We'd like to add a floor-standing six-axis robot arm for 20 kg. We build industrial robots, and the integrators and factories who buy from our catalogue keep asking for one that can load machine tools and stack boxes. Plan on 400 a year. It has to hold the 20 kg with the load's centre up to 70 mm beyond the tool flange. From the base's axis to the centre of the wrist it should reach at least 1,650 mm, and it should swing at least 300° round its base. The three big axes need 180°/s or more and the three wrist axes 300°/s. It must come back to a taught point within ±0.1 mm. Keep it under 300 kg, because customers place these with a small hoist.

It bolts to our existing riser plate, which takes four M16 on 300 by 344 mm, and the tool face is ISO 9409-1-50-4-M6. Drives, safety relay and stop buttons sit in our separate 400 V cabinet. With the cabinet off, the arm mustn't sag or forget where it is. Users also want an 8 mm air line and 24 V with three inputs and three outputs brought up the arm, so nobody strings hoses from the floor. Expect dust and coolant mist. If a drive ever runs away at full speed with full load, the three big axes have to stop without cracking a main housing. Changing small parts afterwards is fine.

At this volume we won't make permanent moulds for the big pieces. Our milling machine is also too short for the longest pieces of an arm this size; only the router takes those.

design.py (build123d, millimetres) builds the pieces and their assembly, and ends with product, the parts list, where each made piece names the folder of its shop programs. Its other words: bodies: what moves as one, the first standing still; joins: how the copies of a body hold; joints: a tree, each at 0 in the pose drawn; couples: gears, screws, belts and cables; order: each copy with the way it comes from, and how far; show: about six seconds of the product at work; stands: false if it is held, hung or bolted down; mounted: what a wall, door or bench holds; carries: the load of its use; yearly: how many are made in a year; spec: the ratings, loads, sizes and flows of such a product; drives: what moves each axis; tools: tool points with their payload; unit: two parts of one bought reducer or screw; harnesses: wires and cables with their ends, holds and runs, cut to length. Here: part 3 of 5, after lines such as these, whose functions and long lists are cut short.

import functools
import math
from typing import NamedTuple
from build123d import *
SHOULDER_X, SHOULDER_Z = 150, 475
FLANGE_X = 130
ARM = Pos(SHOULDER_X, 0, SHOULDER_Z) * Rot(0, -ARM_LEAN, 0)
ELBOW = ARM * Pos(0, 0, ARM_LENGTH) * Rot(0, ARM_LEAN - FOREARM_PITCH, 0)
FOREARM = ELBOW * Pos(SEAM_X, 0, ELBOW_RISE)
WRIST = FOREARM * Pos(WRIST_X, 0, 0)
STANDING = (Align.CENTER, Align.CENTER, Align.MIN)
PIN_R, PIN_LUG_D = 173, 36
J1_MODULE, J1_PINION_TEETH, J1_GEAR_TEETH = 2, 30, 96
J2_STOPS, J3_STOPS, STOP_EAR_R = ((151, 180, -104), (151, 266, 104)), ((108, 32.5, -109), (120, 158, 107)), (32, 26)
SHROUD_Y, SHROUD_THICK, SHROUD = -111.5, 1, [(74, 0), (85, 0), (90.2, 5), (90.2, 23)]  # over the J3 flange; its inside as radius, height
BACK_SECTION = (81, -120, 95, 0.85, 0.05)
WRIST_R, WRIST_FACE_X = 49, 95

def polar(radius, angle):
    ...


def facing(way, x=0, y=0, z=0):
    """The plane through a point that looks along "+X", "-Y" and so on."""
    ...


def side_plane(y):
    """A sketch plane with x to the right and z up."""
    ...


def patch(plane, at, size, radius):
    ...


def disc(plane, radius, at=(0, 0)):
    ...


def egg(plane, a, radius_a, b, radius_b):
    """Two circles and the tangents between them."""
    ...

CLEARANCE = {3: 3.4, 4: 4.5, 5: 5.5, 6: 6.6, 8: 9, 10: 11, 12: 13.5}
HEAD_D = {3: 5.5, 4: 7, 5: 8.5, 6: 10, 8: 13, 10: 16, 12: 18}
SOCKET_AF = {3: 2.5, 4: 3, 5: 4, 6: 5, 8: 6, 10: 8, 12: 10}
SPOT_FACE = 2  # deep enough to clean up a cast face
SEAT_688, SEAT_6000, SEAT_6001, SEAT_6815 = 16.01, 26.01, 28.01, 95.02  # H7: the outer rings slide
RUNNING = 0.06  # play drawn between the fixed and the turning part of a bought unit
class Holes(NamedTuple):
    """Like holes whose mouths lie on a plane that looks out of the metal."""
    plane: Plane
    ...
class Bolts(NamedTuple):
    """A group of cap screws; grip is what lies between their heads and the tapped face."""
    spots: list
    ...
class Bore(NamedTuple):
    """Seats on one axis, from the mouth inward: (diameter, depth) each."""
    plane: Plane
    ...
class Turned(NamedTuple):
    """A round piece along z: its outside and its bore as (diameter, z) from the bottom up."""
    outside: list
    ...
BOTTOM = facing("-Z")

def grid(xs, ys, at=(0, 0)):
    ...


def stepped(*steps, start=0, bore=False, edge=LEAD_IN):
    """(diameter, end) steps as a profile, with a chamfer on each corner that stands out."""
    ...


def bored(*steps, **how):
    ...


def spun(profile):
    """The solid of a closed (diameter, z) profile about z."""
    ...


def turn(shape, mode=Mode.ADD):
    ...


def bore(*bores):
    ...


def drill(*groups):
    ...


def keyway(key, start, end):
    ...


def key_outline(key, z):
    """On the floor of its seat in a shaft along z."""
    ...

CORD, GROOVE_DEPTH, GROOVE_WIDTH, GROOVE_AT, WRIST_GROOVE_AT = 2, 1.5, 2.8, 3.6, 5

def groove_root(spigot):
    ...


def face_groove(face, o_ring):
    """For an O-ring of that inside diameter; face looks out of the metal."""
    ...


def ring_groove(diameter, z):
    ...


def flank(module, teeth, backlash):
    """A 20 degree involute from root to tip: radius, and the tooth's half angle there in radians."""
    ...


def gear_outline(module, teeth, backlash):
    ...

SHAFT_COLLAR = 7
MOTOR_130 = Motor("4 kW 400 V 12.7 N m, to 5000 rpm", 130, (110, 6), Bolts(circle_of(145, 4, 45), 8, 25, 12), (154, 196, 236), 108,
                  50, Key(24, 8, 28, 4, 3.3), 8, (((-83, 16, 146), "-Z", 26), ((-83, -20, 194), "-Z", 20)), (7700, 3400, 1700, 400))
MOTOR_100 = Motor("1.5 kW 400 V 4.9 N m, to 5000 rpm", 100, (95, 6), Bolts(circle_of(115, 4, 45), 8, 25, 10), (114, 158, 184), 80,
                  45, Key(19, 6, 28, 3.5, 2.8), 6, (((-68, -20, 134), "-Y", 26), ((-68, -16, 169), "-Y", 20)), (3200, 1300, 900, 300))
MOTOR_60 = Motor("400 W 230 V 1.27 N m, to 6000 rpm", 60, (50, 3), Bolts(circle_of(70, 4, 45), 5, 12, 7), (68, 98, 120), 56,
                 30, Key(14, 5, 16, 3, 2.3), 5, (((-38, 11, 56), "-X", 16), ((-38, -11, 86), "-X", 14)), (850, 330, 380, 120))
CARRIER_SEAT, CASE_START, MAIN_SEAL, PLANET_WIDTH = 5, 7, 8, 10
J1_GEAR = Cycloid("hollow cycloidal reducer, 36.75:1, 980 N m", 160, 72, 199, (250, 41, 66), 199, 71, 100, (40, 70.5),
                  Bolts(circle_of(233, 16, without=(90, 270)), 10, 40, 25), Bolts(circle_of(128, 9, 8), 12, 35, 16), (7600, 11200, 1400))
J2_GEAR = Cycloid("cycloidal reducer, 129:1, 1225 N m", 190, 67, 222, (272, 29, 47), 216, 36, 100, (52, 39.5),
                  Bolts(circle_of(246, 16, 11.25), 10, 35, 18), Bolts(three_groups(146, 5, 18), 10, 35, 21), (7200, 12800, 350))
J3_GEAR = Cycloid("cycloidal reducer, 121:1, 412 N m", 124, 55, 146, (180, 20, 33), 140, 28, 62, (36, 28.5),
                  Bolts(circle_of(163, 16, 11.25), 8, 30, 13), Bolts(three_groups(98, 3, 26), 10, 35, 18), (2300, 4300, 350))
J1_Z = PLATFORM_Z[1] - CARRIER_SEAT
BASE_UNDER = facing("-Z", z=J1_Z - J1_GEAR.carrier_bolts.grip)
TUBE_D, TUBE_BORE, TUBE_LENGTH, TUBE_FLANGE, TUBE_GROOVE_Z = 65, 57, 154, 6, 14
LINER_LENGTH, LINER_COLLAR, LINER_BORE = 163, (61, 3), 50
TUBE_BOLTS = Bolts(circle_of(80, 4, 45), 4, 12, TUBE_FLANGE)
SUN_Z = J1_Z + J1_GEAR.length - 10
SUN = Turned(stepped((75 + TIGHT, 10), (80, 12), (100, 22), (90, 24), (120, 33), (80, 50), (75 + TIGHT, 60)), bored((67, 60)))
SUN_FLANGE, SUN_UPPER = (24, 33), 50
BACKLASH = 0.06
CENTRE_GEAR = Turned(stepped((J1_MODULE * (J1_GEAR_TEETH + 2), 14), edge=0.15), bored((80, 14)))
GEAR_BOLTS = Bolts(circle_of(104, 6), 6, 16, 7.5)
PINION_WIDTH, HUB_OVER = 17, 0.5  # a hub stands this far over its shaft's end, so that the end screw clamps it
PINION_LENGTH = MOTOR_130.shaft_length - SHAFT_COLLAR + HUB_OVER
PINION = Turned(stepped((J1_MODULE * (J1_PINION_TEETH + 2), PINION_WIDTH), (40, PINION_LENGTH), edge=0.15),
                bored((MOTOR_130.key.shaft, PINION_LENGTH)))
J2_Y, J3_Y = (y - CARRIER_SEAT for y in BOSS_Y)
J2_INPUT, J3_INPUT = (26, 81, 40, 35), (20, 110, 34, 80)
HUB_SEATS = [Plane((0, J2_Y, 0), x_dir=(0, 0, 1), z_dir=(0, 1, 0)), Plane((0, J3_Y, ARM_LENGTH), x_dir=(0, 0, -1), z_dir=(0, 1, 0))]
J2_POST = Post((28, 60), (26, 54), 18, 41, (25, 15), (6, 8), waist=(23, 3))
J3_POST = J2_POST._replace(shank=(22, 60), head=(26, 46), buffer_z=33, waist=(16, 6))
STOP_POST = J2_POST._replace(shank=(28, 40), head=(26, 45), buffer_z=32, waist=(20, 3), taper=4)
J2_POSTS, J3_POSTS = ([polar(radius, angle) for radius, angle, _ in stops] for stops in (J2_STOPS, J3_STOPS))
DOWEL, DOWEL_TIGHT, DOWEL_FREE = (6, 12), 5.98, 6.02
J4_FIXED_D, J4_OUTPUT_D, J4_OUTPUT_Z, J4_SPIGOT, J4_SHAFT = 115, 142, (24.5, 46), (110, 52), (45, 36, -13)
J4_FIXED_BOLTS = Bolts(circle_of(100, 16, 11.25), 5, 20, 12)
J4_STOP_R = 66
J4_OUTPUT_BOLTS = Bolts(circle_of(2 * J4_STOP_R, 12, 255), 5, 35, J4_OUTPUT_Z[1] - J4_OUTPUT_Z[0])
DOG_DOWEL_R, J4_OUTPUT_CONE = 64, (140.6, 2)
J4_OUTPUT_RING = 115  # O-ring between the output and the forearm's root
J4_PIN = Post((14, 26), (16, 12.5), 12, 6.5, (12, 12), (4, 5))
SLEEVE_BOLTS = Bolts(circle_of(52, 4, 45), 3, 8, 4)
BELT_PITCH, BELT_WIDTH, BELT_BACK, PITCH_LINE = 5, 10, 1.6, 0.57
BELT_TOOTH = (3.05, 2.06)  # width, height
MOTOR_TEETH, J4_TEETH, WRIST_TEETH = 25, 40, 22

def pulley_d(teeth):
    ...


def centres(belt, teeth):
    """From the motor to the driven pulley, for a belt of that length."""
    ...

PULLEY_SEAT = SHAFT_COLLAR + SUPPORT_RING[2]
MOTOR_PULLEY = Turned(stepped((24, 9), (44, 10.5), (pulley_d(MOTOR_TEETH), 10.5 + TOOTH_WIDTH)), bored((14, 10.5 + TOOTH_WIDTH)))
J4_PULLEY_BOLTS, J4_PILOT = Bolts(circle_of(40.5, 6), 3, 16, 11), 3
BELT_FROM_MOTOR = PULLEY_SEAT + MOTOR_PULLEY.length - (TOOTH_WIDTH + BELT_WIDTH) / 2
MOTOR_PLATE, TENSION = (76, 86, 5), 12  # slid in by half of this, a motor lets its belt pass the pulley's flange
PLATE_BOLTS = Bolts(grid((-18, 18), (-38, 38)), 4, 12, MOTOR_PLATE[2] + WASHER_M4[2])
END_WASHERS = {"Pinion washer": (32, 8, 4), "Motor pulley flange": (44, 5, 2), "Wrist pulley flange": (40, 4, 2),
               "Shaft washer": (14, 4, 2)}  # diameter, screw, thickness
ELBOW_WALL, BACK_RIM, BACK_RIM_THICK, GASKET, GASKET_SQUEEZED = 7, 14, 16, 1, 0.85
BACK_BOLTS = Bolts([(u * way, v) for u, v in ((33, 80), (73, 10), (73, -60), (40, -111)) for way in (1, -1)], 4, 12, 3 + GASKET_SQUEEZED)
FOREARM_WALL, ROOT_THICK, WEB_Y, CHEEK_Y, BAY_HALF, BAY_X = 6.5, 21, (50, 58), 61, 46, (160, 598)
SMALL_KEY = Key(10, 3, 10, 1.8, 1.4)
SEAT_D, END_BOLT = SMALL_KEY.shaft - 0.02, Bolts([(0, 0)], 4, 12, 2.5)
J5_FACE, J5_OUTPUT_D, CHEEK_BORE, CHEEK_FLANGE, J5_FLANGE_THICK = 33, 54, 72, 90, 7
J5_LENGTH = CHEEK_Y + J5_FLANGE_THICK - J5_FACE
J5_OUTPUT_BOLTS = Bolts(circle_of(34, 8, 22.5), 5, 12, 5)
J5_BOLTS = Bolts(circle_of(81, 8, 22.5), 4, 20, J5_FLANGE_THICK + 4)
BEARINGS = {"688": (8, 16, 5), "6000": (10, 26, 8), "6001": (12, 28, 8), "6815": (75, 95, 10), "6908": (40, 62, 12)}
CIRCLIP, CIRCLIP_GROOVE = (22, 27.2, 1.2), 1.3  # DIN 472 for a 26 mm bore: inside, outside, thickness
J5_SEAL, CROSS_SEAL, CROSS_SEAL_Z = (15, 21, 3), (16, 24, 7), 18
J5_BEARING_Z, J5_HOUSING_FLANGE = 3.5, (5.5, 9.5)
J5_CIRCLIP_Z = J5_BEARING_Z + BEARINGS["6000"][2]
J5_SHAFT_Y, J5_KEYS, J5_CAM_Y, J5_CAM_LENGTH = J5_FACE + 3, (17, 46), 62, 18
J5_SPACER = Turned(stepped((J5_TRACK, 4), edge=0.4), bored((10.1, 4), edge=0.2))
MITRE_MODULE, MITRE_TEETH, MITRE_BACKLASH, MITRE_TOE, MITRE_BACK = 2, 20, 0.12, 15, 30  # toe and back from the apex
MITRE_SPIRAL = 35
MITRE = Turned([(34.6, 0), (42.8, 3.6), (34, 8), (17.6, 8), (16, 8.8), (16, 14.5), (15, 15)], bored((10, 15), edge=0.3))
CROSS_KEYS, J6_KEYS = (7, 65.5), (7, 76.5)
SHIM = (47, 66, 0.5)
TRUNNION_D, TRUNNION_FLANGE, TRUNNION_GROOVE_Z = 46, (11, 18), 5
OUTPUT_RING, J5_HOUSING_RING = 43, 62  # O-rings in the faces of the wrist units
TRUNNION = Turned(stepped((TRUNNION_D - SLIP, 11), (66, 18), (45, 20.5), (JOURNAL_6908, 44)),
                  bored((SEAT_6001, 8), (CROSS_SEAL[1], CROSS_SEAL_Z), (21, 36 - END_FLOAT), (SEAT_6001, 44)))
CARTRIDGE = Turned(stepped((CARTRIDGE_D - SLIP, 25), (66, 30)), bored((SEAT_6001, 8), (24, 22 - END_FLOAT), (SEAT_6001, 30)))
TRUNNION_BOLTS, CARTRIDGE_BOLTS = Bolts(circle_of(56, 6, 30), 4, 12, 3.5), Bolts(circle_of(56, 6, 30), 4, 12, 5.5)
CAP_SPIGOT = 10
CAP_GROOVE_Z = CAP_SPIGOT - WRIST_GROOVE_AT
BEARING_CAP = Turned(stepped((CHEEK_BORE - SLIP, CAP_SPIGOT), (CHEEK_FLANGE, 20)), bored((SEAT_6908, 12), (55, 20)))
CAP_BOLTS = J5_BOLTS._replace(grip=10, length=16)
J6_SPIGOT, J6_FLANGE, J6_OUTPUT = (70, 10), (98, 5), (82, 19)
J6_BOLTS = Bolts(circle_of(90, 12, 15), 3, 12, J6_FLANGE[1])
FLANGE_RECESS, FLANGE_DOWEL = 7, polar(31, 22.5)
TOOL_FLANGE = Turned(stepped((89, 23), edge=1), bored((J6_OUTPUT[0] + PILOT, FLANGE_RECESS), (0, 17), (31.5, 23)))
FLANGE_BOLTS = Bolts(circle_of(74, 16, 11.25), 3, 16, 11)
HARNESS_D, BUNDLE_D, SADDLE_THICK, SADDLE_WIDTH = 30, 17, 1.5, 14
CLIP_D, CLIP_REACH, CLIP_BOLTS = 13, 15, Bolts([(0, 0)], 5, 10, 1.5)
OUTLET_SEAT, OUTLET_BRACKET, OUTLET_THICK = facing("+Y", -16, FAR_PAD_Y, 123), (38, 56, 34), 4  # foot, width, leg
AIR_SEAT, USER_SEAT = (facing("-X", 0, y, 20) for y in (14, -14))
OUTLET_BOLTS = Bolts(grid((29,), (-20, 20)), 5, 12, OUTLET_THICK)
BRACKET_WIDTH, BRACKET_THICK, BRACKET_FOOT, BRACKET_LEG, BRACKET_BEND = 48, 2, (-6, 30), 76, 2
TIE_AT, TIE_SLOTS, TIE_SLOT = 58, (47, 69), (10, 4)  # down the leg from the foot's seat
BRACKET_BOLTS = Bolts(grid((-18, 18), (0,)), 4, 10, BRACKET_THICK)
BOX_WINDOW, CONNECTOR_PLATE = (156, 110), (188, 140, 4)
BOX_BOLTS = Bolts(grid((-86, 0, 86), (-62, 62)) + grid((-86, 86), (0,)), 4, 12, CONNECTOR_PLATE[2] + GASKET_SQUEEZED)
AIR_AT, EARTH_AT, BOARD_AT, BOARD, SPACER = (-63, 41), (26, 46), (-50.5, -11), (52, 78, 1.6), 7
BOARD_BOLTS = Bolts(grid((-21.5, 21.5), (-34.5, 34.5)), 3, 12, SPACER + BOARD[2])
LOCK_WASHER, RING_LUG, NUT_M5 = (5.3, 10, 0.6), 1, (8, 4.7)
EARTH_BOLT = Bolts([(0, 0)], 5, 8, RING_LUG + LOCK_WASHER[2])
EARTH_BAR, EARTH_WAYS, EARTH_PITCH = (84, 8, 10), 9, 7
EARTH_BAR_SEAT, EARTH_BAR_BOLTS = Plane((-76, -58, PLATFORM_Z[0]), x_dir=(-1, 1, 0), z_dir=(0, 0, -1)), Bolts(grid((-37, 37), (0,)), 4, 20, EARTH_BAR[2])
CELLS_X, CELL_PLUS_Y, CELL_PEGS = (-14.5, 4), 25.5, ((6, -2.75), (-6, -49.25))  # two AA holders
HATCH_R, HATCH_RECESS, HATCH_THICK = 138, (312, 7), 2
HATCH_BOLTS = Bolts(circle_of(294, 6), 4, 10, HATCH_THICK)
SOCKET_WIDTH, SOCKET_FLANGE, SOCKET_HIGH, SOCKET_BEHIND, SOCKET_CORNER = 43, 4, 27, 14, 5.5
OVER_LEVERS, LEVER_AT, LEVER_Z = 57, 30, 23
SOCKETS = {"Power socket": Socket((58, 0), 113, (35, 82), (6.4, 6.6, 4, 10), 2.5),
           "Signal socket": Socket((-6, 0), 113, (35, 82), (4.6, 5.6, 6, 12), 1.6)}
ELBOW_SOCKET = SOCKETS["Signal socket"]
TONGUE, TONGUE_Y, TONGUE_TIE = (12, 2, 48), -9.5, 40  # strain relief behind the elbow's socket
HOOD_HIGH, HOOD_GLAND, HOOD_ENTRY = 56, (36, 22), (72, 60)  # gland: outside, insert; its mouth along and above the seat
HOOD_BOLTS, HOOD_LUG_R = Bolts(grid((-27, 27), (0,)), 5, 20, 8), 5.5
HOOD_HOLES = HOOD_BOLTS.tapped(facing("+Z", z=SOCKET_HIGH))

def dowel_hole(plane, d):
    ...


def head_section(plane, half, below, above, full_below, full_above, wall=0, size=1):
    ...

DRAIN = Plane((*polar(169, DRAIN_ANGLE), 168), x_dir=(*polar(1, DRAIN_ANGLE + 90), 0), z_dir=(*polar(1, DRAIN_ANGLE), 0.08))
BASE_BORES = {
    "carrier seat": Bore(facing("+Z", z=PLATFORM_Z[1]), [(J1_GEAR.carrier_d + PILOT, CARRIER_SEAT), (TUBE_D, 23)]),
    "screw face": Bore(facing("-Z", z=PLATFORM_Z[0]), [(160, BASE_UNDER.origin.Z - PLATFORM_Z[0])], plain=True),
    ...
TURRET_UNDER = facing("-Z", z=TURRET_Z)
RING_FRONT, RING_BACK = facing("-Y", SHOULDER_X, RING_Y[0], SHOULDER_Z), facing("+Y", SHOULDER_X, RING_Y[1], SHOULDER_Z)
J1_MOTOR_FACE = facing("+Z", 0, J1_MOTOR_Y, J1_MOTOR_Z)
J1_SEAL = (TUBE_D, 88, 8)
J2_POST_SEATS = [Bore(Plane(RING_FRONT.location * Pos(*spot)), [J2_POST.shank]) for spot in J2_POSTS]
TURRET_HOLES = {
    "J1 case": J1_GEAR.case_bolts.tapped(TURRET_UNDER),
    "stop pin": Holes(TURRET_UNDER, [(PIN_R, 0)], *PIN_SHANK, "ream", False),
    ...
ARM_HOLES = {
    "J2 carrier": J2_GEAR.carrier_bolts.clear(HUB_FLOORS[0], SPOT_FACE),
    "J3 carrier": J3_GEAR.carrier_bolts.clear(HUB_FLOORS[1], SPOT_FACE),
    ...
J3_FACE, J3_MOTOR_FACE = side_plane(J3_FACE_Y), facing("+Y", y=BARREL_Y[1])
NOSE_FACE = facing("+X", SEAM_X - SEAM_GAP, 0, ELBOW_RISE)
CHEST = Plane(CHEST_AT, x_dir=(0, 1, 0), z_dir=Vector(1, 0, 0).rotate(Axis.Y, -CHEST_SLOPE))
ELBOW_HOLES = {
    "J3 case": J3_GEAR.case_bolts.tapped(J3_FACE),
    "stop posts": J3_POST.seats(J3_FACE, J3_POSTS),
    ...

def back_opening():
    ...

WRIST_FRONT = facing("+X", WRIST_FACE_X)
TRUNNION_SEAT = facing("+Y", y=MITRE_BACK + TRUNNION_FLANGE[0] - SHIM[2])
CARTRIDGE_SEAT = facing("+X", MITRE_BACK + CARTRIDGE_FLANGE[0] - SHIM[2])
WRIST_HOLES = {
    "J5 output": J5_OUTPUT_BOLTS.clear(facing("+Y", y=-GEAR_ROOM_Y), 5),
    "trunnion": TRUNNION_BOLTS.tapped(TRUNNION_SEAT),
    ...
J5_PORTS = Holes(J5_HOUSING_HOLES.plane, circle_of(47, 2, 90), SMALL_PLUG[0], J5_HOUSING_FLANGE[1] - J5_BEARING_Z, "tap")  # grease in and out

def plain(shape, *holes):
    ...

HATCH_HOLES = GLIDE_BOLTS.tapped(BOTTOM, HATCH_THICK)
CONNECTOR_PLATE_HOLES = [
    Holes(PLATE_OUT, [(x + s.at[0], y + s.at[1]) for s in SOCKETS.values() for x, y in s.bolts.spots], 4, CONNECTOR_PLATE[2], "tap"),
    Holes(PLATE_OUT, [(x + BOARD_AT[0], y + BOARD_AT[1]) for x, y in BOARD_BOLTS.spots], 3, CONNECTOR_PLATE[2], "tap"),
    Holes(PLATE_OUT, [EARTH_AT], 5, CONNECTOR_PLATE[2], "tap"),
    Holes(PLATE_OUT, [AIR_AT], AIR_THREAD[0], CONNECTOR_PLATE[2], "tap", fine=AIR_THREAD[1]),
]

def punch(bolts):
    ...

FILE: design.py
def make_connector_plate():
    with BuildPart() as plate:
        with BuildSketch():
            RectangleRounded(*CONNECTOR_PLATE[:2], 6)
            for socket in SOCKETS.values():
                with Locations(socket.at):
                    RectangleRounded(*socket.cutout, 2, mode=Mode.SUBTRACT)
            punch(BOX_BOLTS)
        extrude(amount=CONNECTOR_PLATE[2])
        drill(*CONNECTOR_PLATE_HOLES)
    return plate.part


def make_plate_gasket():
    with BuildPart() as gasket:
        with BuildSketch():
            RectangleRounded(*CONNECTOR_PLATE[:2], 6)
            RectangleRounded(*BOX_WINDOW, 8, mode=Mode.SUBTRACT)
            punch(BOX_BOLTS)
        extrude(amount=GASKET)
    return gasket.part


def make_elbow_gasket():
    with BuildPart() as gasket:
        with BuildSketch():
            add(head_section(Plane.XY, *BACK_SECTION, 0.5))
            add(back_opening(), mode=Mode.SUBTRACT)
            punch(BACK_BOLTS)
        extrude(amount=GASKET)
    return gasket.part


def make_base_hatch():
    with BuildPart() as hatch:
        with BuildSketch():
            Circle(HATCH_RECESS[0] / 2 - 1)
            punch(HATCH_BOLTS)
        extrude(amount=HATCH_THICK)
        drill(HATCH_HOLES)
    return hatch.part


def make_shim():
    with BuildPart() as shim:
        with BuildSketch():
            Circle(SHIM[1] / 2)
            Circle(SHIM[0] / 2, mode=Mode.SUBTRACT)
            punch(TRUNNION_BOLTS)
        extrude(amount=SHIM[2])
    return shim.part


def ring(inside, outside, width):
    with BuildPart() as piece:
        with BuildSketch():
            Circle(outside / 2)
            Circle(inside / 2, mode=Mode.SUBTRACT)
        extrude(amount=width)
    return piece.part


def end_washer(name):
    diameter, screw, thick = END_WASHERS[name]
    return ring(CLEARANCE[screw], diameter, thick)


def make_pinion_washer():
    return end_washer("Pinion washer")


def make_motor_pulley_flange():
    return end_washer("Motor pulley flange")


def make_wrist_pulley_flange():
    return end_washer("Wrist pulley flange")


def make_shaft_washer():
    return end_washer("Shaft washer")


def make_cable_bracket():
    """The foot lies on z = 0; the leg hangs down, and a tie goes through its two slots."""
    (heel, toe), t = BRACKET_FOOT, BRACKET_THICK
    with BuildPart() as bracket:
        with BuildSketch(Plane.YZ) as section:
            Polygon((heel, 0), (toe - t, 0), (toe - t, -BRACKET_LEG), (toe, -BRACKET_LEG), (toe, t), (heel, t), align=None)
            fillet(section.vertices().sort_by_distance((toe, t))[0], BRACKET_BEND + t)
            fillet(section.vertices().sort_by_distance((toe - t, 0))[0], BRACKET_BEND)
        extrude(amount=BRACKET_WIDTH / 2, both=True)
        drill(BRACKET_BOLTS.clear(facing("+Z", z=t)))
        with BuildSketch(side_plane(toe)):
            with Locations(*[(0, -z) for z in TIE_SLOTS]):
                SlotOverall(*TIE_SLOT)
        extrude(amount=t, mode=Mode.SUBTRACT)
    return bracket.part


def make_battery_board():
    with BuildPart() as board:
        with BuildSketch():
            Rectangle(*BOARD[:2])
            with Locations(*BOARD_BOLTS.spots):
                Circle(1.6, mode=Mode.SUBTRACT)
            with Locations(*grid(CELLS_X, [CELL_PLUS_Y])), Locations(*CELL_PEGS):
                Circle(1.32, mode=Mode.SUBTRACT)
        extrude(amount=BOARD[2])
    return board.part


# ================================================================ bought parts
def make_screw(size, length):
    with BuildPart() as screw:
        head = HEAD_D[size]
        turn(Turned([(size * 0.8, -length), (size, size / 10 - length), (size, 0), (head, 0), (head, size * 0.9), (head * 0.9, size)]))
        with BuildSketch(Plane.XY.offset(size)):
            RegularPolygon(SOCKET_AF[size] / 2, 6, major_radius=False)
        extrude(amount=-size * 0.55, mode=Mode.SUBTRACT)
    return screw.part


def make_earth_nut():
    with BuildPart() as nut:
        with BuildSketch():
            RegularPolygon(NUT_M5[0] / 2, 6, major_radius=False)
            Circle(2.5, mode=Mode.SUBTRACT)
        extrude(amount=NUT_M5[1])
    return nut.part


def make_plug(size, head, length):
    with BuildPart() as plug:
        turn(Turned(stepped((size, 0), (head, 3), start=-length)))
        with BuildSketch(Plane.XY.offset(3)):
            RegularPolygon(size / 4, 6, major_radius=False)
        extrude(amount=-5, mode=Mode.SUBTRACT)
    return plug.part


def make_bearing_ring(number, outer):
    inside, outside, width = BEARINGS[number]
    race, balls = (inside + share * (outside - inside) + RUNNING * outer for share in (0.32, 0.7))
    track, play = [(race, 0), (race, width)], RUNNING / 2 * outer
    if number == "6815":
        track = stepped((race, width / 4 - play), (balls, width * 3 / 4 + play), (race, width), edge=0)
    return plain(Turned([(outside, 0), (outside, width)], track) if outer else Turned(track, [(inside, 0), (inside, width)]))


def make_lip_seal(inside, outside, width):
    # drawn as fitted; as sold it is 0.2 over its bore and its lip 1 under its shaft
    lip = (outside - inside) / 4
    return spun([(inside + lip, 0), (outside, 0), (outside, width), (outside - lip, width), (outside - lip, width / 4),
                 (inside + 2 * lip, width / 4), (inside + lip, width), (inside, width), (inside, width * 0.7)])


def make_o_ring(inside):
    with BuildPart() as o_ring:
        Torus((inside + CORD) / 2, CORD / 2)
    return o_ring.part


def make_circlip():
    with BuildPart() as clip:
        add(ring(*CIRCLIP))
        Box(CIRCLIP[1], 6, CIRCLIP[2], align=(Align.MIN, Align.CENTER, Align.MIN), mode=Mode.SUBTRACT)
    return clip.part


def make_buffer(sizes):
    thread, length = sizes.stud
    return plain(Turned(stepped((thread, 0), sizes.buffer, start=-length)))


def make_key(sizes):
    with BuildPart() as key:
        extrude(key_outline(sizes, 0), sizes.height)
    return key.part


def make_belt(length, teeth):
    """Round the motor's pulley at the origin and the driven one along x."""
    apart, small, large = centres(length, teeth), pulley_d(MOTOR_TEETH) / 2, pulley_d(teeth) / 2
    with BuildPart() as belt:
        with BuildSketch():
            inner = egg(Plane.XY, (0, 0), small, (apart, 0), large)
            add(egg(Plane.XY, (0, 0), small + BELT_BACK, (apart, 0), large + BELT_BACK))
            add(inner, mode=Mode.SUBTRACT)
            wide, high = BELT_TOOTH
            for run in inner.edges().filter_by(GeomType.LINE):
                inward = Vector(0, -math.copysign(high - wide / 2, run.center().Y))
                with Locations(*[run @ (s / run.length) + inward for s in range(15, int(run.length) - 14, BELT_PITCH)]):
                    Circle(wide / 2)
        extrude(amount=BELT_WIDTH)
    return belt.part


def motor_section(motor, z):
    """The frame's square, with its corners cleared for the screws."""
    with BuildSketch(Plane.XY.offset(z)) as section:
        Rectangle(motor.frame, motor.frame)
        notch = motor.frame - 2 * motor.bolts.spots[0][0] + HEAD_D[motor.bolts.size] + 3
        with GridLocations(motor.frame, motor.frame, 2, 2):
            RectangleRounded(notch, notch, notch / 6, mode=Mode.SUBTRACT)
    return section.sketch.face()


def motor_socket(motor, which):
    (x, y, z), way, size = motor.sockets[which]
    mouth = facing(way, x, y, z)
    if way == "-X":
        extrude(patch(mouth, (0, 0), (size, size), 1), x + motor.frame / 2)
    else:  # angled receptacle on a foot
        extrude(disc(mouth, size / 2), -size * 1.4)
        knee = mouth.origin - mouth.z_dir * size * 0.85
        extrude(patch(facing("+X", *knee), (0, 0), (size - 2, size - 2), 3), -x - motor.cap_d / 2 + 6)


def make_stator(motor):
    (spigot, deep), end, shaft_d = motor.spigot, motor.ends[0], motor.key.shaft + 3
    with BuildPart() as stator:
        extrude(patch(Plane.XY, (0, 0), (motor.frame, motor.frame), motor.frame / 12), motor.bolts.grip)
        extrude(motor_section(motor, motor.bolts.grip), end - motor.bolts.grip)
        turn(Turned(stepped((spigot, 1), start=-deep)))
        if motor is MOTOR_60:
            motor_socket(motor, 0)
        else:
            ring_groove(spigot, -GROOVE_AT)
        room = stepped((shaft_d + RUNNING, 14), (motor.frame / 2 + 1, end - 12), (shaft_d + RUNNING, end + 1), start=-deep - 1)
        turn(Turned(room), Mode.SUBTRACT)
        drill(motor.bolts.clear(facing("+Z", z=motor.bolts.grip)))
    return stator.part


def make_rotor(motor):
    """Shaft with its key or keyseat, magnets, brake disc and code disc."""
    (stator, brake, _), key, shaft_d = motor.ends, motor.key, motor.key.shaft + 3
    with BuildPart() as rotor:
        turn(Turned(stepped((key.shaft, -SHAFT_COLLAR), (shaft_d, 14.1), (motor.frame / 2, stator - 12.1), (shaft_d, stator + 6),
                            (motor.frame * 0.6, stator + 10), (8, brake + 8), (motor.cap_d / 2, brake + 9), start=-motor.shaft_length)))
        extrude(key_outline(key, motor_key_z(motor)), key.height, mode=Mode.SUBTRACT if motor is MOTOR_60 else Mode.ADD)
        drill(motor_end(motor))
    return rotor.part


def motor_key_z(motor):
    return 3 + motor.key.length / 2 - motor.shaft_length


def motor_end(motor):
    return Holes(facing("-Z", z=-motor.shaft_length), [(0, 0)], motor.end_thread, 2.5 * motor.end_thread, "tap")


def make_brake(motor):
    start, end, _ = motor.ends
    with BuildPart() as brake:
        extrude(motor_section(motor, start), end - start)
        motor_socket(motor, motor is MOTOR_60)
        turn(Turned(stepped((motor.frame * 0.6 + 2, start + 10.3), (10, end + 1), start=start - 1)), Mode.SUBTRACT)
    return brake.part


def make_encoder(motor):
    _, start, end = motor.ends
    with BuildPart() as encoder:
        extrude(disc(Plane.XY.offset(start), motor.cap_d / 2), end - start, taper=2)
        fillet(encoder.edges().group_by(Axis.Z)[-1], 4)
        if motor is not MOTOR_60:
            motor_socket(motor, 1)
        extrude(disc(Plane.XY.offset(start), motor.cap_d / 2 - 8), end - start - 4, mode=Mode.SUBTRACT)
    return encoder.part


def make_cycloid_case(gear):
    """Pin ring with the outer races of the two main bearings."""
    flange_d, low, high = gear.flange
    race, seal_end = gear.carrier_d + RUNNING, CASE_START + MAIN_SEAL
    with BuildPart() as case:
        turn(Turned(stepped((gear.body_d, low), (flange_d, high), (gear.spigot_d, gear.length), start=CASE_START),
                    bored((gear.carrier_d + 2 * MAIN_SEAL, seal_end), (race, seal_end + 10), (race + 6, gear.length - 12),
                          (race, gear.length), start=CASE_START)))
        ring_groove(gear.spigot_d, high + GROOVE_AT)
        drill(gear.case_bolts.clear(facing("-Z", z=low)))
    return case.part


def make_cycloid_carrier(gear):
    """Carrier with the two lobed discs and the three crank gears."""
    planet_d, planet_at = gear.planets
    discs = (CASE_START + MAIN_SEAL + 10.05, gear.length - 12.05)
    middle = sum(discs) / 2
    with BuildPart() as carrier:
        turn(Turned(stepped((gear.carrier_d, discs[0]), (gear.carrier_d + 5, middle - 1), (gear.carrier_d - 10, middle + 1),
                            (gear.carrier_d + 5, discs[1]), (gear.carrier_d, gear.length)), bored((gear.bore_d, gear.length))))
        with Locations((0, 0, gear.length)), PolarLocations(planet_at, 3, 60):
            Cylinder(8, 2, align=STANDING)
            with Locations((0, 0, 2)):
                Cylinder(planet_d / 2, PLANET_WIDTH, align=STANDING)
        if gear is J1_GEAR:
            bore(Bore(facing("+Z", z=gear.length), [(SEAT_6815, BEARINGS["6815"][2]), (86, 11)]), Bore(BOTTOM, [(92, 3)]))
            for angle in (0, 120, 240):
                extrude(disc(Plane.XY.offset(8), 3, polar(53, angle)), gear.length, mode=Mode.SUBTRACT)
                extrude(disc(Plane((0, 0, 12), z_dir=(*polar(1, angle), 0)), 2.8), 53, mode=Mode.SUBTRACT)
        face_groove(BOTTOM, gear.face_ring)
        drill(gear.carrier_bolts.tapped(BOTTOM))
    return carrier.part


GEAR_HOLES = GEAR_BOLTS.clear(CENTRE_GEAR.top, CENTRE_GEAR.length - GEAR_BOLTS.grip)
SUN_HOLES = GEAR_BOLTS.tapped(facing("+Z", z=SUN_FLANGE[1]), SUN_FLANGE[1] - SUN_FLANGE[0])


def make_input_gear(gear, motor, sizes, motor_face):
    teeth_d, neck_end, sleeve_d, _ = sizes
    end, floor = motor_face - SHAFT_COLLAR, motor_face - motor.shaft_length - 1
    with BuildPart() as piece:
        turn(Turned(stepped((teeth_d, neck_end), (sleeve_d, end), start=gear.length),
                    bored((CLEARANCE[motor.end_thread], floor), (motor.key.shaft, end), start=gear.length)))
        keyway(motor.key, floor, end)
    return piece.part


def make_centre_gear():
    with BuildPart() as gear:
        extrude(gear_outline(J1_MODULE, J1_GEAR_TEETH, BACKLASH), CENTRE_GEAR.length)
        turn(Turned(CENTRE_GEAR.inside), Mode.SUBTRACT)
        drill(GEAR_HOLES)
    return gear.part


def make_j1_pinion():
    with BuildPart() as pinion:
        extrude(gear_outline(J1_MODULE, J1_PINION_TEETH, BACKLASH), PINION_WIDTH)
        turn(Turned(PINION.outside[4:]))
        turn(Turned(PINION.inside), Mode.SUBTRACT)
        keyway(MOTOR_130.key, 0, PINION_LENGTH)
    return pinion.part


def mitre_gap():
    """One tooth gap on the back cone, from tip down to root and up again, as points seen from the apex."""
    pitch_r = MITRE_MODULE * MITRE_TEETH / 2
    virtual = MITRE_TEETH * math.sqrt(2)
    side = [(r, math.pi / virtual - half) for r, half in flank(MITRE_MODULE, virtual, MITRE_BACKLASH)]
    side.append((side[-1][0] + 0.6, side[-1][1] + 0.012))
    points = [(r, -a) for r, a in side[::-1]] + side
    return [Vector(r * math.cos(a) / math.sqrt(2), r * math.sin(a), 2 * pitch_r - r * math.cos(a) / math.sqrt(2)) for r, a in points]

def make_mitre_gear(hand):
    """Spiral teeth; hand: 1 or -1."""
    twist = hand * math.sqrt(2) * math.degrees(math.tan(math.radians(MITRE_SPIRAL)))
    with BuildPart() as gap:
        sections = []
        for size in (0.6, 0.72, 0.85, 0.97, 1.1):
            points = [(p * size - Vector(0, 0, MITRE_TOE)).rotate(Axis.Z, twist * math.log(size)) for p in mitre_gap()]
            with BuildLine(mode=Mode.PRIVATE) as section:
                down, up = Spline(*points[:7]), Spline(*points[7:])
                Line(down @ 1, up @ 0)
                Line(up @ 1, down @ 0)
            sections.append(Face(section.wire()))
        loft(sections)
    with BuildPart() as gear:
        turn(MITRE)
        with PolarLocations(0, MITRE_TEETH):
            add(gap.part, mode=Mode.SUBTRACT)
        keyway(SMALL_KEY, 0, MITRE.length)
    return gear.part


J4_FIXED_HOLES = J4_FIXED_BOLTS.tapped(BOTTOM)
J4_SLEEVE_HOLES = SLEEVE_BOLTS.tapped(facing("+Z", z=J4_SPIGOT[1]))
J4_SHAFT_HOLES = J4_PULLEY_BOLTS.tapped(facing("-Z", z=J4_SHAFT[2]))
J5_OUTPUT_HOLES = J5_OUTPUT_BOLTS.tapped(BOTTOM)
J6_OUTPUT_HOLES = FLANGE_BOLTS.tapped(facing("+Z", z=J6_OUTPUT[1]), 7)


def make_j4_circular_spline():
    return plain(Turned(stepped((J4_FIXED_D, J4_OUTPUT_Z[0] - 0.1), (104, 29), (110, 35), (104, 40)),
                        bored((J4_SHAFT[0] + RUNNING, 10), (83, 40))), J4_FIXED_HOLES)


def make_j4_flexspline():
    low, high = J4_OUTPUT_Z
    cone = [(J4_OUTPUT_CONE[0], low), (J4_OUTPUT_D, low + J4_OUTPUT_CONE[1])]
    with BuildPart() as output:
        turn(Turned(cone + stepped((J4_OUTPUT_D, high), J4_SPIGOT, start=low)[2:],
                    bored((104 + RUNNING, 28.95), (111, 35.05), (104 + RUNNING, 41), (J4_SHAFT[0] + RUNNING, J4_SPIGOT[1]), start=low)))
        with Locations((0, 0, 11)):
            add(ring(80.5, 82.5, 30))
        face_groove(facing("+Z", z=high), J4_OUTPUT_RING)
        drill(J4_OUTPUT_BOLTS.clear(facing("-Z", z=low)), J4_SLEEVE_HOLES, dowel_hole(facing("-Z", 0, -DOG_DOWEL_R, low), DOWEL_FREE))
    return output.part


def make_j4_wave_generator():
    outside, inside, start = J4_SHAFT
    return plain(Turned(stepped((outside, 10.1), (80, 24), (outside, 50), start=start, edge=0.3),
                        bored((inside, 50), start=start, edge=0.3)), J4_SHAFT_HOLES)


def make_j5_circular_spline():
    under = J5_LENGTH - J5_FLANGE_THICK
    with BuildPart() as housing:
        turn(Turned(stepped((CHEEK_BORE, under), (CHEEK_FLANGE, J5_LENGTH), start=4),
                    bored((J5_OUTPUT_D + RUNNING, 7.95), (61, 12.05), (J5_OUTPUT_D + RUNNING, 16), (51.5, J5_LENGTH - 2.2), (56, J5_LENGTH), start=4)))
        ring_groove(CHEEK_BORE, under - WRIST_GROOVE_AT)
        face_groove(facing("+Z", z=J5_LENGTH), J5_HOUSING_RING)
        drill(J5_BOLTS.clear(facing("+Z", z=J5_LENGTH), thick=J5_FLANGE_THICK))
    return housing.part


def make_j5_flexspline():
    inside = [(0, 0), (0, 2), (SEAT_688, 2), (SEAT_688, 8), (22, 8), (22, 14), (49, 14), (49, 31)]
    with BuildPart() as output:
        turn(Turned(stepped((J5_OUTPUT_D, 8), (60, 12), (J5_OUTPUT_D, 14), (51, 31)), inside))
        face_groove(BOTTOM, OUTPUT_RING)
        drill(J5_OUTPUT_HOLES)
    return output.part


def make_wave_generator(length):
    """Size 20: the cam with its thin bearing, and a keyed hub."""
    with BuildPart() as generator:
        turn(Turned(stepped((48, 9), (18, length)), bored((SMALL_KEY.shaft, length), edge=0.3)))
        keyway(SMALL_KEY, 0, length)
    return generator.part


def make_j6_circular_spline():
    with BuildPart() as housing:
        turn(Turned(stepped((J6_SPIGOT[0], 0), J6_FLANGE, (83, 11), start=-J6_SPIGOT[1]),
                    bored((52 + RUNNING, 1.95), (65, 8.05), (52 + RUNNING, 11), start=-J6_SPIGOT[1])))
        ring_groove(J6_SPIGOT[0], -WRIST_GROOVE_AT)
        drill(J6_BOLTS.clear(facing("+Z", z=J6_FLANGE[1])))
    return housing.part


def make_j6_flexspline():
    with BuildPart() as output:
        turn(Turned(stepped((52, 2), (64, 8), (52, 11.3), J6_OUTPUT, start=-J6_SPIGOT[1]),
                    bored((49, 12), (20, J6_OUTPUT[1]), start=-J6_SPIGOT[1])))
        face_groove(J6_OUTPUT_HOLES.plane, OUTPUT_RING)
        drill(J6_OUTPUT_HOLES, dowel_hole(facing("+Z", *FLANGE_DOWEL, J6_OUTPUT[1]), DOWEL_FREE)._replace(through=True))
    return output.part


def make_saddle(d, bolts):
    """Over a conduit or bundle along y that lies on z = 0."""
    r, reach = d / 2, bolts.spots[1][0] + 7
    with BuildPart() as saddle:
        with BuildSketch(Plane.XZ):
            Rectangle(2 * reach, SADDLE_THICK, align=(Align.CENTER, Align.MIN))
            for radius, mode in ((r + SADDLE_THICK, Mode.ADD), (r, Mode.SUBTRACT)):
                SlotCenterToCenter(2 * r, 2 * radius, rotation=90, mode=mode)
            split(bisect_by=Plane.ZX)
        extrude(amount=SADDLE_WIDTH / 2, both=True)
        drill(bolts.clear(facing("+Z", z=SADDLE_THICK)))
    return saddle.part


def make_cable_clip():
    """Round a cable along x, beside its screw."""
    with BuildPart() as clip:
        with BuildSketch(Plane.YZ):
            with Locations((-CLIP_REACH, 0)):
                Rectangle(CLIP_REACH + 6, CLIP_BOLTS.grip, align=Align.MIN)
            with Locations((-CLIP_REACH, CLIP_D / 2 + CLIP_BOLTS.grip)):
                Circle(CLIP_D / 2 + 1.2)
                Circle(CLIP_D / 2, mode=Mode.SUBTRACT)
        extrude(amount=5, both=True)
        Hole(CLEARANCE[CLIP_BOLTS.size] / 2)
    return clip.part


def make_socket(sizes, screw_locked=False):
    body = patch(Plane.XY, (0, 0), (SOCKET_WIDTH, sizes.length - 20), 5)
    with BuildPart() as socket:
        extrude(patch(Plane.XY, (0, 0), (SOCKET_WIDTH, sizes.length), 4), SOCKET_FLANGE)
        extrude(body, SOCKET_HIGH)
        extrude(patch(Plane.XY.offset(SOCKET_HIGH), (0, 0), (SOCKET_WIDTH - 8, sizes.length - 27), 2), -12, mode=Mode.SUBTRACT)
        extrude(patch(Plane.XY, (0, 0), [size - 1 for size in sizes.cutout], SOCKET_CORNER), -SOCKET_BEHIND)
        with Locations((0, 0, 15)), GridLocations(*sizes.pins):
            Cylinder(sizes.pin_d / 2, 8, align=STANDING)
        if screw_locked:
            extrude(egg(Plane.XY, HOOD_BOLTS.spots[0], HOOD_LUG_R, HOOD_BOLTS.spots[1], HOOD_LUG_R) - body, SOCKET_HIGH)
            drill(HOOD_HOLES)
            with Locations((0, TONGUE_Y, 0)):
                Box(*TONGUE, align=(Align.CENTER, Align.CENTER, Align.MAX))
        else:  # the cheeks of the two locking levers
            for way, x in (("+X", SOCKET_WIDTH / 2), ("-X", -SOCKET_WIDTH / 2)):
                for y in (LEVER_AT, -LEVER_AT):
                    extrude(egg(facing(way, x, y, LEVER_Z), (0, -11), 7, (0, 11), 7), (OVER_LEVERS - SOCKET_WIDTH) / 2)
        drill(sizes.bolts.clear(facing("+Z", z=SOCKET_FLANGE)))
    return socket.part


def make_elbow_plug():
    """Hood with a side entry, as it stands on its socket."""
    entry = facing("+Y", 0, *HOOD_ENTRY)
    with BuildPart() as hood:
        extrude(patch(Plane.XY.offset(SOCKET_HIGH), (0, 0), (SOCKET_WIDTH, ELBOW_SOCKET.length - 20), 5), HOOD_HIGH)
        fillet(hood.edges().group_by(Axis.Z)[-1], 4)
        extrude(patch(Plane.XY.offset(SOCKET_HIGH), (0, 0), (SOCKET_WIDTH - 8.2, ELBOW_SOCKET.length - 27.2), 2), -3)
        extrude(egg(HOOD_HOLES.plane, HOOD_BOLTS.spots[0], HOOD_LUG_R, HOOD_BOLTS.spots[1], HOOD_LUG_R), HOOD_BOLTS.grip)
        drill(HOOD_BOLTS.clear(HOOD_HOLES.plane.offset(HOOD_BOLTS.grip)))
        extrude(disc(entry, HOOD_GLAND[0] / 2), -30)
        extrude(disc(entry, HOOD_GLAND[1] / 2), -1, mode=Mode.SUBTRACT)
    return hood.part


def hex_fitting(thread, flats, body, passage):
    with BuildPart() as fitting:
        turn(Turned(stepped((thread[0], 0), body, start=-thread[2])))
        with BuildSketch():
            RegularPolygon(flats / 2, 6, major_radius=False)
        extrude(amount=5)
        Hole(passage / 2)
    return fitting.part


def make_earth_bar():
    """A tunnel for each wire, and a screw over it."""
    with BuildPart() as bar:
        Box(*EARTH_BAR, align=STANDING)
        with Locations((0, 0, EARTH_BAR[2])), GridLocations(EARTH_PITCH, 0, EARTH_WAYS, 1):
            Cylinder(2.8, 3, align=STANDING)
        with BuildSketch(facing("+Y", 0, EARTH_BAR[1] / 2, EARTH_BAR[2] / 2)):
            with GridLocations(EARTH_PITCH, 0, EARTH_WAYS, 1):
                Circle(2.2)
        extrude(amount=-EARTH_BAR[1], mode=Mode.SUBTRACT)
        drill(EARTH_BAR_BOLTS.clear(facing("+Z", z=EARTH_BAR[2])))
    return bar.part


# ================================================================ where each copy goes, in the order of assembly
# Screws are class 12.9 and, but for the earth screws, go in with threadlocker, which also seals their threads.
# The end screws of the shafts take a reduced torque: M4 2 N m (2.5 kN), M5 4 N m (4 kN), M6 7 N m (6 kN), M8 12 N m (7.5 kN).
PLACES, BODIES, JOINS, ORDER = {}, {"base": []}, [], []
WORLD = Location()


def on(link, plane):
    return link * plane.location


def along(place, z):
    return place * Pos(0, 0, z)


def point(place, x=0, y=0, z=0):
    return [round(v, 3) for v in (place * Pos(x, y, z)).position]


def heading(place, x=0, y=0, z=1):
    return [round(v, 6) for v in ((place * Pos(x, y, z)).position - place.position).normalized()]


def fit(name, body, place):
    PLACES.setdefault(name, []).append(place)
    BODIES.setdefault(body, []).append(f"{name}-{len(PLACES[name])}")
    return BODIES[body][-1]


def bring(steps, copies, place, travel):
    """They come along the z of their place: from above it, or with a negative travel from below."""
    steps.append({"put": copies, "from": heading(place, z=travel), "travel": abs(travel)})
    return copies


def put(steps, name, body, place, travel, pressed_to=None):
    copy, = bring(steps, [fit(name, body, place)], place, travel)
    if pressed_to:
        JOINS.append([copy, pressed_to, "press"])
    return copy


def put_group(steps, name, group, place, travel):
    steps.append({"group": name, "steps": group})
    bring(steps, ["@" + name], place, travel)


def screw_on(steps, bolts, body, face, travel=0):
    """face: the tapped face, looking toward the heads."""
    copies = [fit(f"Screw M{bolts.size}x{bolts.length}", body, face * Pos(x, y, bolts.grip)) for x, y in bolts.spots]
    return bring(steps, copies, face, travel or bolts.length + 20)


def painted_screws(steps, bolts, body, face, travel):
    copies = [fit(f"Painted screw M{bolts.size}x{bolts.length}", body, face * Pos(x, y, bolts.grip)) for x, y in bolts.spots]
    return bring(steps, copies, face, travel)


def put_bearing(steps, number, place, travel, bodies, pressed_to, tight="inner"):
    """bodies: those of its outer and its inner ring."""
    rings = {which: fit(f"Bearing {number} {which} ring", body, place) for which, body in zip(("outer", "inner"), bodies)}
    JOINS.append([rings[tight], pressed_to, "press"])
    bring(steps, list(rings.values()), place, travel)


def put_o_ring(steps, spigot, body, place):
    steps.append({"put": [fit(f"O-ring {groove_root(spigot):g}", body, place)], "in_place": "opened"})


def put_face_ring(steps, o_ring, body, face):
    put(steps, f"O-ring {o_ring}", body, along(face, CORD / 2 - GROOVE_DEPTH), 20)


def put_key(steps, body, shaft_place, z, name="Key"):
    steps.append({"put": [fit(name, body, along(shaft_place, z))], "from": heading(shaft_place, 1, 0, 0), "travel": 50})


def clamp_end(steps, washer, body, hub_end, length):
    _, size, thick = END_WASHERS[washer]
    put(steps, washer, body, hub_end, 40)
    screw_on(steps, Bolts([(0, 0)], size, length, thick), body, hub_end)


def put_stop(steps, name, body, casting, seat, ways):
    """ways: the angles on its seat toward which its buffers look."""
    sizes = {"Stop post": STOP_POST, "J2 stop post": J2_POST, "J3 stop post": J3_POST, "J4 stop pin": J4_PIN}[name]
    buffer = "J4 buffer" if sizes is J4_PIN else "Buffer"
    group = []
    copy = put(group, name, body, seat * Rot(0, 0, ways[0]), 40, casting)
    for way in ways:
        put(group, buffer, body, on(seat * Rot(0, 0, way), sizes.cross_hole.plane), 30)
    put_group(steps, copy.lower(), group, seat, 90)


def put_earth_screw(steps, body, face, travel):
    EARTHS[body] = face
    put(steps, "Earth lock washer", body, along(face, RING_LUG), travel)
    screw_on(steps, EARTH_BOLT, body, face, travel)


MOTORS, EARTHS = {}, {}


def motor_group(joint, motor, body, face):
    group = []
    copies = [fit(f"Motor {motor.frame} {part}", f"{joint} rotor" if part == "rotor" else body, face)
              for part in ("stator", "rotor", "brake", "encoder")]
    MOTORS[joint] = (motor, face, bring(group, copies, face, 50))
    if motor is not MOTOR_60:
        put_o_ring(group, motor.spigot[0], body, along(face, -GROOVE_AT))
    return group


def cycloid_group(joint, gear, case_place, case_body, carrier_place, carrier_body):
    group = []
    case, _ = bring(group, [fit(f"{joint} reducer case", case_body, case_place),
                            fit(f"{joint} reducer carrier", carrier_body, carrier_place)], case_place, 100)
    put(group, f"{joint} output seal", case_body, along(case_place, CASE_START), -30, case)
    put_o_ring(group, gear.spigot_d, case_body, along(case_place, gear.flange[2] + GROOVE_AT))
    put_face_ring(group, gear.face_ring, carrier_body, carrier_place * FLIP)
    return group


def put_inline_motor(steps, joint, motor, body, face, gear, gear_place, sizes):
    group = motor_group(joint, motor, body, face)
    in_line = Location(gear_place.position, face.orientation)
    put(group, f"{joint} input gear", f"{joint} rotor", in_line, -80)
    screw_on(group, Bolts([(0, 0)], motor.end_thread, sizes[3], 0), f"{joint} rotor", along(in_line, gear.length) * FLIP)
    put_group(steps, f"{joint} motor", group, face, 330)
    screw_on(steps, motor.bolts, body, face, 330)


def put_belt_motor(steps, joint, body, seat, way_in):
    """The motor on its slotted plate, with its pulley; seat looks toward the plate's screw heads."""
    shaft_out = joint != "J4"
    face = seat * FLIP if shaft_out else along(seat, MOTOR_PLATE[2])
    group, rotor = motor_group(joint, MOTOR_60, body, face), f"{joint} rotor"
    put(group, "Motor plate", body, along(face, -MOTOR_PLATE[2]), -40)
    screw_on(group, MOTOR_60.bolts, body, face, 130)
    hub = along(face * FLIP, PULLEY_SEAT)
    put(group, "Support ring", rotor, along(face * FLIP, SHAFT_COLLAR), 40)
    put_key(group, rotor, face, motor_key_z(MOTOR_60), "Motor key")
    put(group, "Motor pulley", rotor, hub, 40)
    clamp_end(group, "Motor pulley flange", rotor, along(hub, MOTOR_PULLEY.length), 12)
    steps += [{"group": f"{joint} motor", "steps": group}, {"put": [f"@{joint} motor"], **way_in}]
    toward = face * FLIP * Rot(0, 0, 0 if shaft_out else 180)
    steps.append({"put": [fit(f"{joint} belt", body, along(toward, BELT_FROM_MOTOR))], "in_place": "wound"})
    bring(steps, [fit("Washer M4", body, seat * Pos(x, y, MOTOR_PLATE[2])) for x, y in PLATE_BOLTS.spots], seat, 200)
    screw_on(steps, PLATE_BOLTS, body, seat, 200)


FLIP = Rot(180, 0, 0)

# ---- base and J1
put(ORDER, "Base", "base", WORLD, 300)
put_stop(ORDER, "Stop post", "base", "Base-1", BASE_BORES["stop post seat"].plane.location, (90, 270))
put(ORDER, "Drain plug", "base", along(DRAIN.location, -3), 40)
turret_steps = []
put(turret_steps, "Turret", "turret", WORLD, 300)
put(turret_steps, "J1 tube seal", "turret", Pos(0, 0, SUN_Z + SUN.length + 1 + J1_SEAL[2]) * FLIP, 100, "Turret-1")
put(turret_steps, "Stop pin", "turret", TURRET_UNDER.location * Pos(PIN_R, 0), 80, "Turret-1")
sun_steps = []
sun = put(sun_steps, "J1 reducer sun", "J1 sun", Pos(0, 0, SUN_Z), 60)
put(sun_steps, "Centre gear", "J1 sun", Pos(0, 0, SUN_Z + SUN_FLANGE[1]), 60)
screw_on(sun_steps, GEAR_BOLTS, "J1 sun", Pos(0, 0, SUN_Z + SUN_FLANGE[1]))
put_bearing(sun_steps, "6815", Pos(0, 0, SUN_Z + SUN_UPPER), 40, ("turret", "J1 sun"), sun)
put_bearing(sun_steps, "6815", Pos(0, 0, SUN_Z), -40, ("base", "J1 sun"), sun)
j1 = cycloid_group("J1", J1_GEAR, Pos(0, 0, J1_Z), "turret", Pos(0, 0, J1_Z), "base")
put_group(j1, "J1 sun", sun_steps, WORLD, 60)
put_group(turret_steps, "J1 reducer", j1, WORLD, -120)
screw_on(turret_steps, J1_GEAR.case_bolts, "turret", TURRET_UNDER.location, 100)
put_group(ORDER, "turret", turret_steps, WORLD, 120)
screw_on(ORDER, J1_GEAR.carrier_bolts, "base", Pos(0, 0, J1_Z) * FLIP, 190)
tube_steps, tube_place = [], Pos(0, 0, BASE_UNDER.origin.Z - TUBE_FLANGE)
put(tube_steps, "Cable tube", "base", tube_place, 50)
put(tube_steps, "Tube liner", "base", along(tube_place, TUBE_LENGTH + LINER_COLLAR[1]) * FLIP, -180, "Cable tube-1")
put_o_ring(tube_steps, TUBE_D, "base", along(tube_place, TUBE_GROOVE_Z))
put_group(ORDER, "cable tube", tube_steps, WORLD, -310)
screw_on(ORDER, TUBE_BOLTS, "base", BASE_UNDER.location, 170)
j1_face = J1_MOTOR_FACE.location
j1_motor = motor_group("J1", MOTOR_130, "turret", j1_face)
put(j1_motor, "J1 pinion", "J1 rotor", along(j1_face, -SHAFT_COLLAR - PINION_LENGTH), -70)
clamp_end(j1_motor, "Pinion washer", "J1 rotor", along(j1_face * FLIP, SHAFT_COLLAR + PINION_LENGTH), 20)
put_group(ORDER, "J1 motor", j1_motor, j1_face, 400)
screw_on(ORDER, MOTOR_130.bolts, "turret", j1_face, 340)
put(ORDER, "Grease plug", "turret", along(TURRET_HOLES["J1 filler"].plane.location, -3), 340)

# ---- J2 and upper arm
j2_case = facing("+Y", SHOULDER_X, J2_Y, SHOULDER_Z).location
put_group(ORDER, "J2 reducer", cycloid_group("J2", J2_GEAR, j2_case, "turret", on(ARM, HUB_SEATS[0]), "upper arm"), j2_case, -200)
painted_screws(ORDER, J2_GEAR.case_bolts, "turret", RING_FRONT.location, 180)
for seat, (_, angle, way) in zip(J2_POST_SEATS, J2_STOPS):
    put_stop(ORDER, "J2 stop post", "turret", "Turret-1", seat.plane.location, [angle + way])
bring(ORDER, [fit("Upper arm", "upper arm", ARM)], j2_case, -150)
painted_screws(ORDER, J2_GEAR.carrier_bolts, "upper arm", on(ARM, HUB_SEATS[0]) * FLIP, 130)
put(ORDER, "Grease plug", "upper arm", along(on(ARM, ARM_HOLES["J2 drain"].plane), -SPOT_FACE), 90)
put_inline_motor(ORDER, "J2", MOTOR_130, "turret", RING_BACK.location * Rot(0, 0, -90), J2_GEAR, j2_case, J2_INPUT)
put(ORDER, "Grease plug", "turret", TURRET_HOLES["J2 filler"].plane.location, 250)

# ---- J3 and elbow housing
elbow_steps, j3_case = [], on(ELBOW, facing("+Y", y=J3_Y))
put(elbow_steps, "Elbow housing", "elbow", ELBOW, 100)
put_stop(elbow_steps, "J4 stop pin", "elbow", "Elbow housing-1", on(ELBOW, ELBOW_HOLES["J4 stop pin"].plane) * Pos(0, J4_STOP_R), (0, 180))
put(elbow_steps, "J4 output seal", "elbow", along(on(ELBOW, NOSE_FACE) * FLIP, 1), -30, "Elbow housing-1")
put_group(elbow_steps, "J3 reducer", cycloid_group("J3", J3_GEAR, j3_case, "elbow", on(ARM, HUB_SEATS[1]), "upper arm"), j3_case, -80)
painted_screws(elbow_steps, J3_GEAR.case_bolts, "elbow", on(ELBOW, J3_FACE), 70)
put(elbow_steps, "J3 shroud", "elbow", on(ELBOW, facing("+Y", y=SHROUD_Y)), -40)
JOINS.append(["J3 shroud-1", "J3 reducer case-1", "glue"])
for spot, (_, angle, way) in zip(J3_POSTS, J3_STOPS):
    put_stop(elbow_steps, "J3 stop post", "elbow", "Elbow housing-1", on(ELBOW, J3_FACE) * Pos(*spot), [angle + way])
put(elbow_steps, "Grease plug", "elbow", on(ELBOW, ELBOW_HOLES["J3 filler"].plane), 60)
put(elbow_steps, "Grease plug", "elbow", along(on(ELBOW, CHEST), -SPOT_FACE), 80)
outlets = on(ELBOW, OUTLET_SEAT)
put(elbow_steps, "Outlet bracket", "elbow", outlets, 40)
screw_on(elbow_steps, OUTLET_BOLTS, "elbow", outlets, 60)
put(elbow_steps, "Air outlet", "elbow", on(outlets, AIR_SEAT), 40)
put(elbow_steps, "User socket", "elbow", on(outlets, USER_SEAT), 40)
put_group(ORDER, "elbow", elbow_steps, j3_case, 150)
painted_screws(ORDER, J3_GEAR.carrier_bolts, "upper arm", on(ARM, HUB_SEATS[1]) * FLIP, 120)
put(ORDER, "Grease plug", "upper arm", along(on(ARM, ARM_HOLES["J3 drain"].plane), -SPOT_FACE), 90)
put_inline_motor(ORDER, "J3", MOTOR_100, "elbow", on(ELBOW, J3_MOTOR_FACE), J3_GEAR, j3_case, J3_INPUT)

# ---- forearm, J5 and J6
OUTWARD, FAR, NEAR = (on(WRIST, facing(way)) for way in ("+X", "+Y", "-Y"))
j6_axis = OUTWARD * Rot(0, 0, 180 / MITRE_TEETH)


def bevel_group(housing, shaft_name, gear, body, axis, shaft_axis, length, keys):
    """A mitre gear on its shaft, in two bearings."""
    group = []
    journal = put(group, shaft_name, body, along(shaft_axis, MITRE_TOE + HUB_OVER), 90)
    sealed = housing == "Trunnion"
    put_bearing(group, "6001", along(axis, MITRE_BACK + length - BEARINGS["6001"][2]), 30 if sealed else -70, ("wrist", body), journal)
    if sealed:
        shell = []
        trunnion = put(shell, housing, "wrist", along(axis, MITRE_BACK), 50)
        put(shell, "Cross shaft seal", "wrist", along(axis, MITRE_BACK + CROSS_SEAL_Z) * FLIP, 30, trunnion)
        put_o_ring(shell, TRUNNION_D, "wrist", along(axis, MITRE_BACK + TRUNNION_GROOVE_Z))
        put_group(group, "trunnion", shell, axis, -80)
    else:
        put(group, "J6 spacer", body, along(axis, MITRE_BACK + BEARINGS["6001"][2]), -50)
        put(group, housing, "wrist", along(axis, MITRE_BACK), -80)
    put_bearing(group, "6001", along(axis, MITRE_BACK), -30, ("wrist", body), journal)
    for z in keys:
        put_key(group, body, along(shaft_axis, MITRE_TOE + HUB_OVER), z)
    put(group, gear, body, along(shaft_axis, MITRE_TOE), -30)
    clamp_end(group, "Shaft washer", body, along(shaft_axis, MITRE_TOE) * FLIP, END_BOLT.length)
    return group


wrist_steps = []
put(wrist_steps, "Wrist body", "wrist", WRIST, 100)
for port in (WRIST_HOLES[name] for name in ("filler", "J6 filler", "outlet", "J6 outlet")):
    put(wrist_steps, "Grease plug", "wrist", along(on(WRIST, port.plane), -port.sink[1]), 30)
fore_steps, j5_unit, j5_place = [], [], along(NEAR, J5_FACE)
put(fore_steps, "Forearm", "forearm", FOREARM, 100)
put_group(fore_steps, "wrist", wrist_steps, OUTWARD, 130)
bring(j5_unit, [fit("J5 circular spline", "forearm", j5_place), fit("J5 flexspline", "wrist", j5_place)], NEAR, 60)
put_o_ring(j5_unit, CHEEK_BORE, "forearm", along(NEAR, CHEEK_Y - WRIST_GROOVE_AT))
put_face_ring(j5_unit, OUTPUT_RING, "wrist", j5_place * FLIP)
put_face_ring(j5_unit, J5_HOUSING_RING, "forearm", along(j5_place, J5_LENGTH))
put_group(fore_steps, "J5 unit", j5_unit, NEAR, 70)
screw_on(fore_steps, J5_OUTPUT_BOLTS, "wrist", j5_place * FLIP, 140)
put(fore_steps, "Shim", "wrist", on(WRIST, CARTRIDGE_SEAT), 60)
j6_bevel = bevel_group("J6 cartridge", "J6 shaft", "Mitre gear", "J6 input", OUTWARD, j6_axis, CARTRIDGE.length, J6_KEYS)
put_group(fore_steps, "J6 bevel", j6_bevel, OUTWARD, 100)
screw_on(fore_steps, CARTRIDGE_BOLTS, "wrist", on(WRIST, CARTRIDGE_SEAT), 60)
J6_CAM_X, J6_CAM_LENGTH = WRIST_FACE_X - J6_SPIGOT[1], 14.5
put(fore_steps, "J6 wave generator", "J6 input", along(j6_axis, J6_CAM_X), 40)
clamp_end(fore_steps, "Shaft washer", "J6 input", along(j6_axis, J6_CAM_X + J6_CAM_LENGTH), END_BOLT.length)
j6_unit, j6_place = [], on(WRIST, WRIST_FRONT)
bring(j6_unit, [fit("J6 circular spline", "wrist", j6_place), fit("J6 flexspline", "flange", j6_place)], j6_place, 40)
put_o_ring(j6_unit, J6_SPIGOT[0], "wrist", along(j6_place, -WRIST_GROOVE_AT))
put_face_ring(j6_unit, OUTPUT_RING, "flange", along(j6_place, J6_OUTPUT[1]))
put_group(fore_steps, "J6 unit", j6_unit, j6_place, 40)
painted_screws(fore_steps, J6_BOLTS, "wrist", j6_place, 40)
flange_steps, flange_place = [], along(OUTWARD, FLANGE_X - TOOL_FLANGE.length)
put(flange_steps, "Tool flange", "flange", flange_place, 30)

put(flange_steps, "Dowel", "flange", flange_place * Pos(*FLANGE_DOWEL, FLANGE_RECESS - DOWEL[1] / 2), -30, "Tool flange-1")
put_group(fore_steps, "tool flange", flange_steps, OUTWARD, 30)
screw_on(fore_steps, FLANGE_BOLTS, "flange", along(j6_place, J6_OUTPUT[1]))
put(fore_steps, "Shim", "wrist", on(WRIST, TRUNNION_SEAT), 60)
cross_bevel = bevel_group("Trunnion", "Cross shaft", "Cross mitre gear", "J6 cross shaft", FAR, FAR, TRUNNION.length, CROSS_KEYS)
put_group(fore_steps, "cross bevel", cross_bevel, FAR, 100)
fore_steps[-1].update(lead=-250, at=point(FAR))  # the spiral teeth are turned into mesh
screw_on(fore_steps, TRUNNION_BOLTS, "wrist", on(WRIST, TRUNNION_SEAT), 70)
cap_steps, cap_place = [], along(FAR, CHEEK_Y - CAP_SPIGOT)
put(cap_steps, "Bearing cap", "forearm", cap_place, 30)
put_bearing(cap_steps, "6908", cap_place, -30, ("forearm", "wrist"), "Bearing cap-1", tight="outer")
put_o_ring(cap_steps, CHEEK_BORE, "forearm", along(cap_place, CAP_GROOVE_Z))
put_group(fore_steps, "support bearing", cap_steps, FAR, 60)
screw_on(fore_steps, CAP_BOLTS, "forearm", along(FAR, CHEEK_Y), 50)
put(fore_steps, "Trunnion seal", "forearm", along(cap_place, BEARING_CAP.length - 0.5) * FLIP, -40, "Bearing cap-1")
j5_input, j5_support, j5_bearing = [], [], along(NEAR, J5_CAM_Y + J5_SPACER.length)
j5_shaft = put(j5_input, "J5 shaft", "J5 input", along(NEAR, J5_SHAFT_Y), 60)
put_bearing(j5_input, "688", along(NEAR, J5_SHAFT_Y), -20, ("wrist", "J5 input"), j5_shaft)
put_key(j5_input, "J5 input", along(NEAR, J5_SHAFT_Y), J5_KEYS[0])
put(j5_input, "J5 wave generator", "J5 input", along(NEAR, J5_CAM_Y) * FLIP, -60)
j5_housing = along(j5_bearing, -J5_BEARING_Z)
put(j5_support, "J5 input housing", "forearm", j5_housing, 40)
put(j5_support, "J5 shaft seal", "forearm", along(j5_housing, J5_SEAL[2]) * FLIP, 20, "J5 input housing-1")  # pressed flush
put(j5_support, "J5 spacer", "J5 input", along(NEAR, J5_CAM_Y), 30)
put_bearing(j5_support, "6000", j5_bearing, 30, ("forearm", "J5 input"), j5_shaft)
j5_support.append({"put": [fit("Circlip", "forearm", along(j5_housing, J5_CIRCLIP_Z))], "in_place": "opened"})
bring(j5_support, [fit("Small plug", "forearm", on(j5_housing, J5_PORTS.plane) * Pos(*spot)) for spot in J5_PORTS.spots], NEAR, 20)
put_group(j5_input, "J5 input housing", j5_support, NEAR, 40)
put_key(j5_input, "J5 input", along(NEAR, J5_SHAFT_Y), J5_KEYS[1])
put_group(fore_steps, "J5 input", j5_input, NEAR, 70)
screw_on(fore_steps, J5_BOLTS, "forearm", along(NEAR, CHEEK_Y), 50)
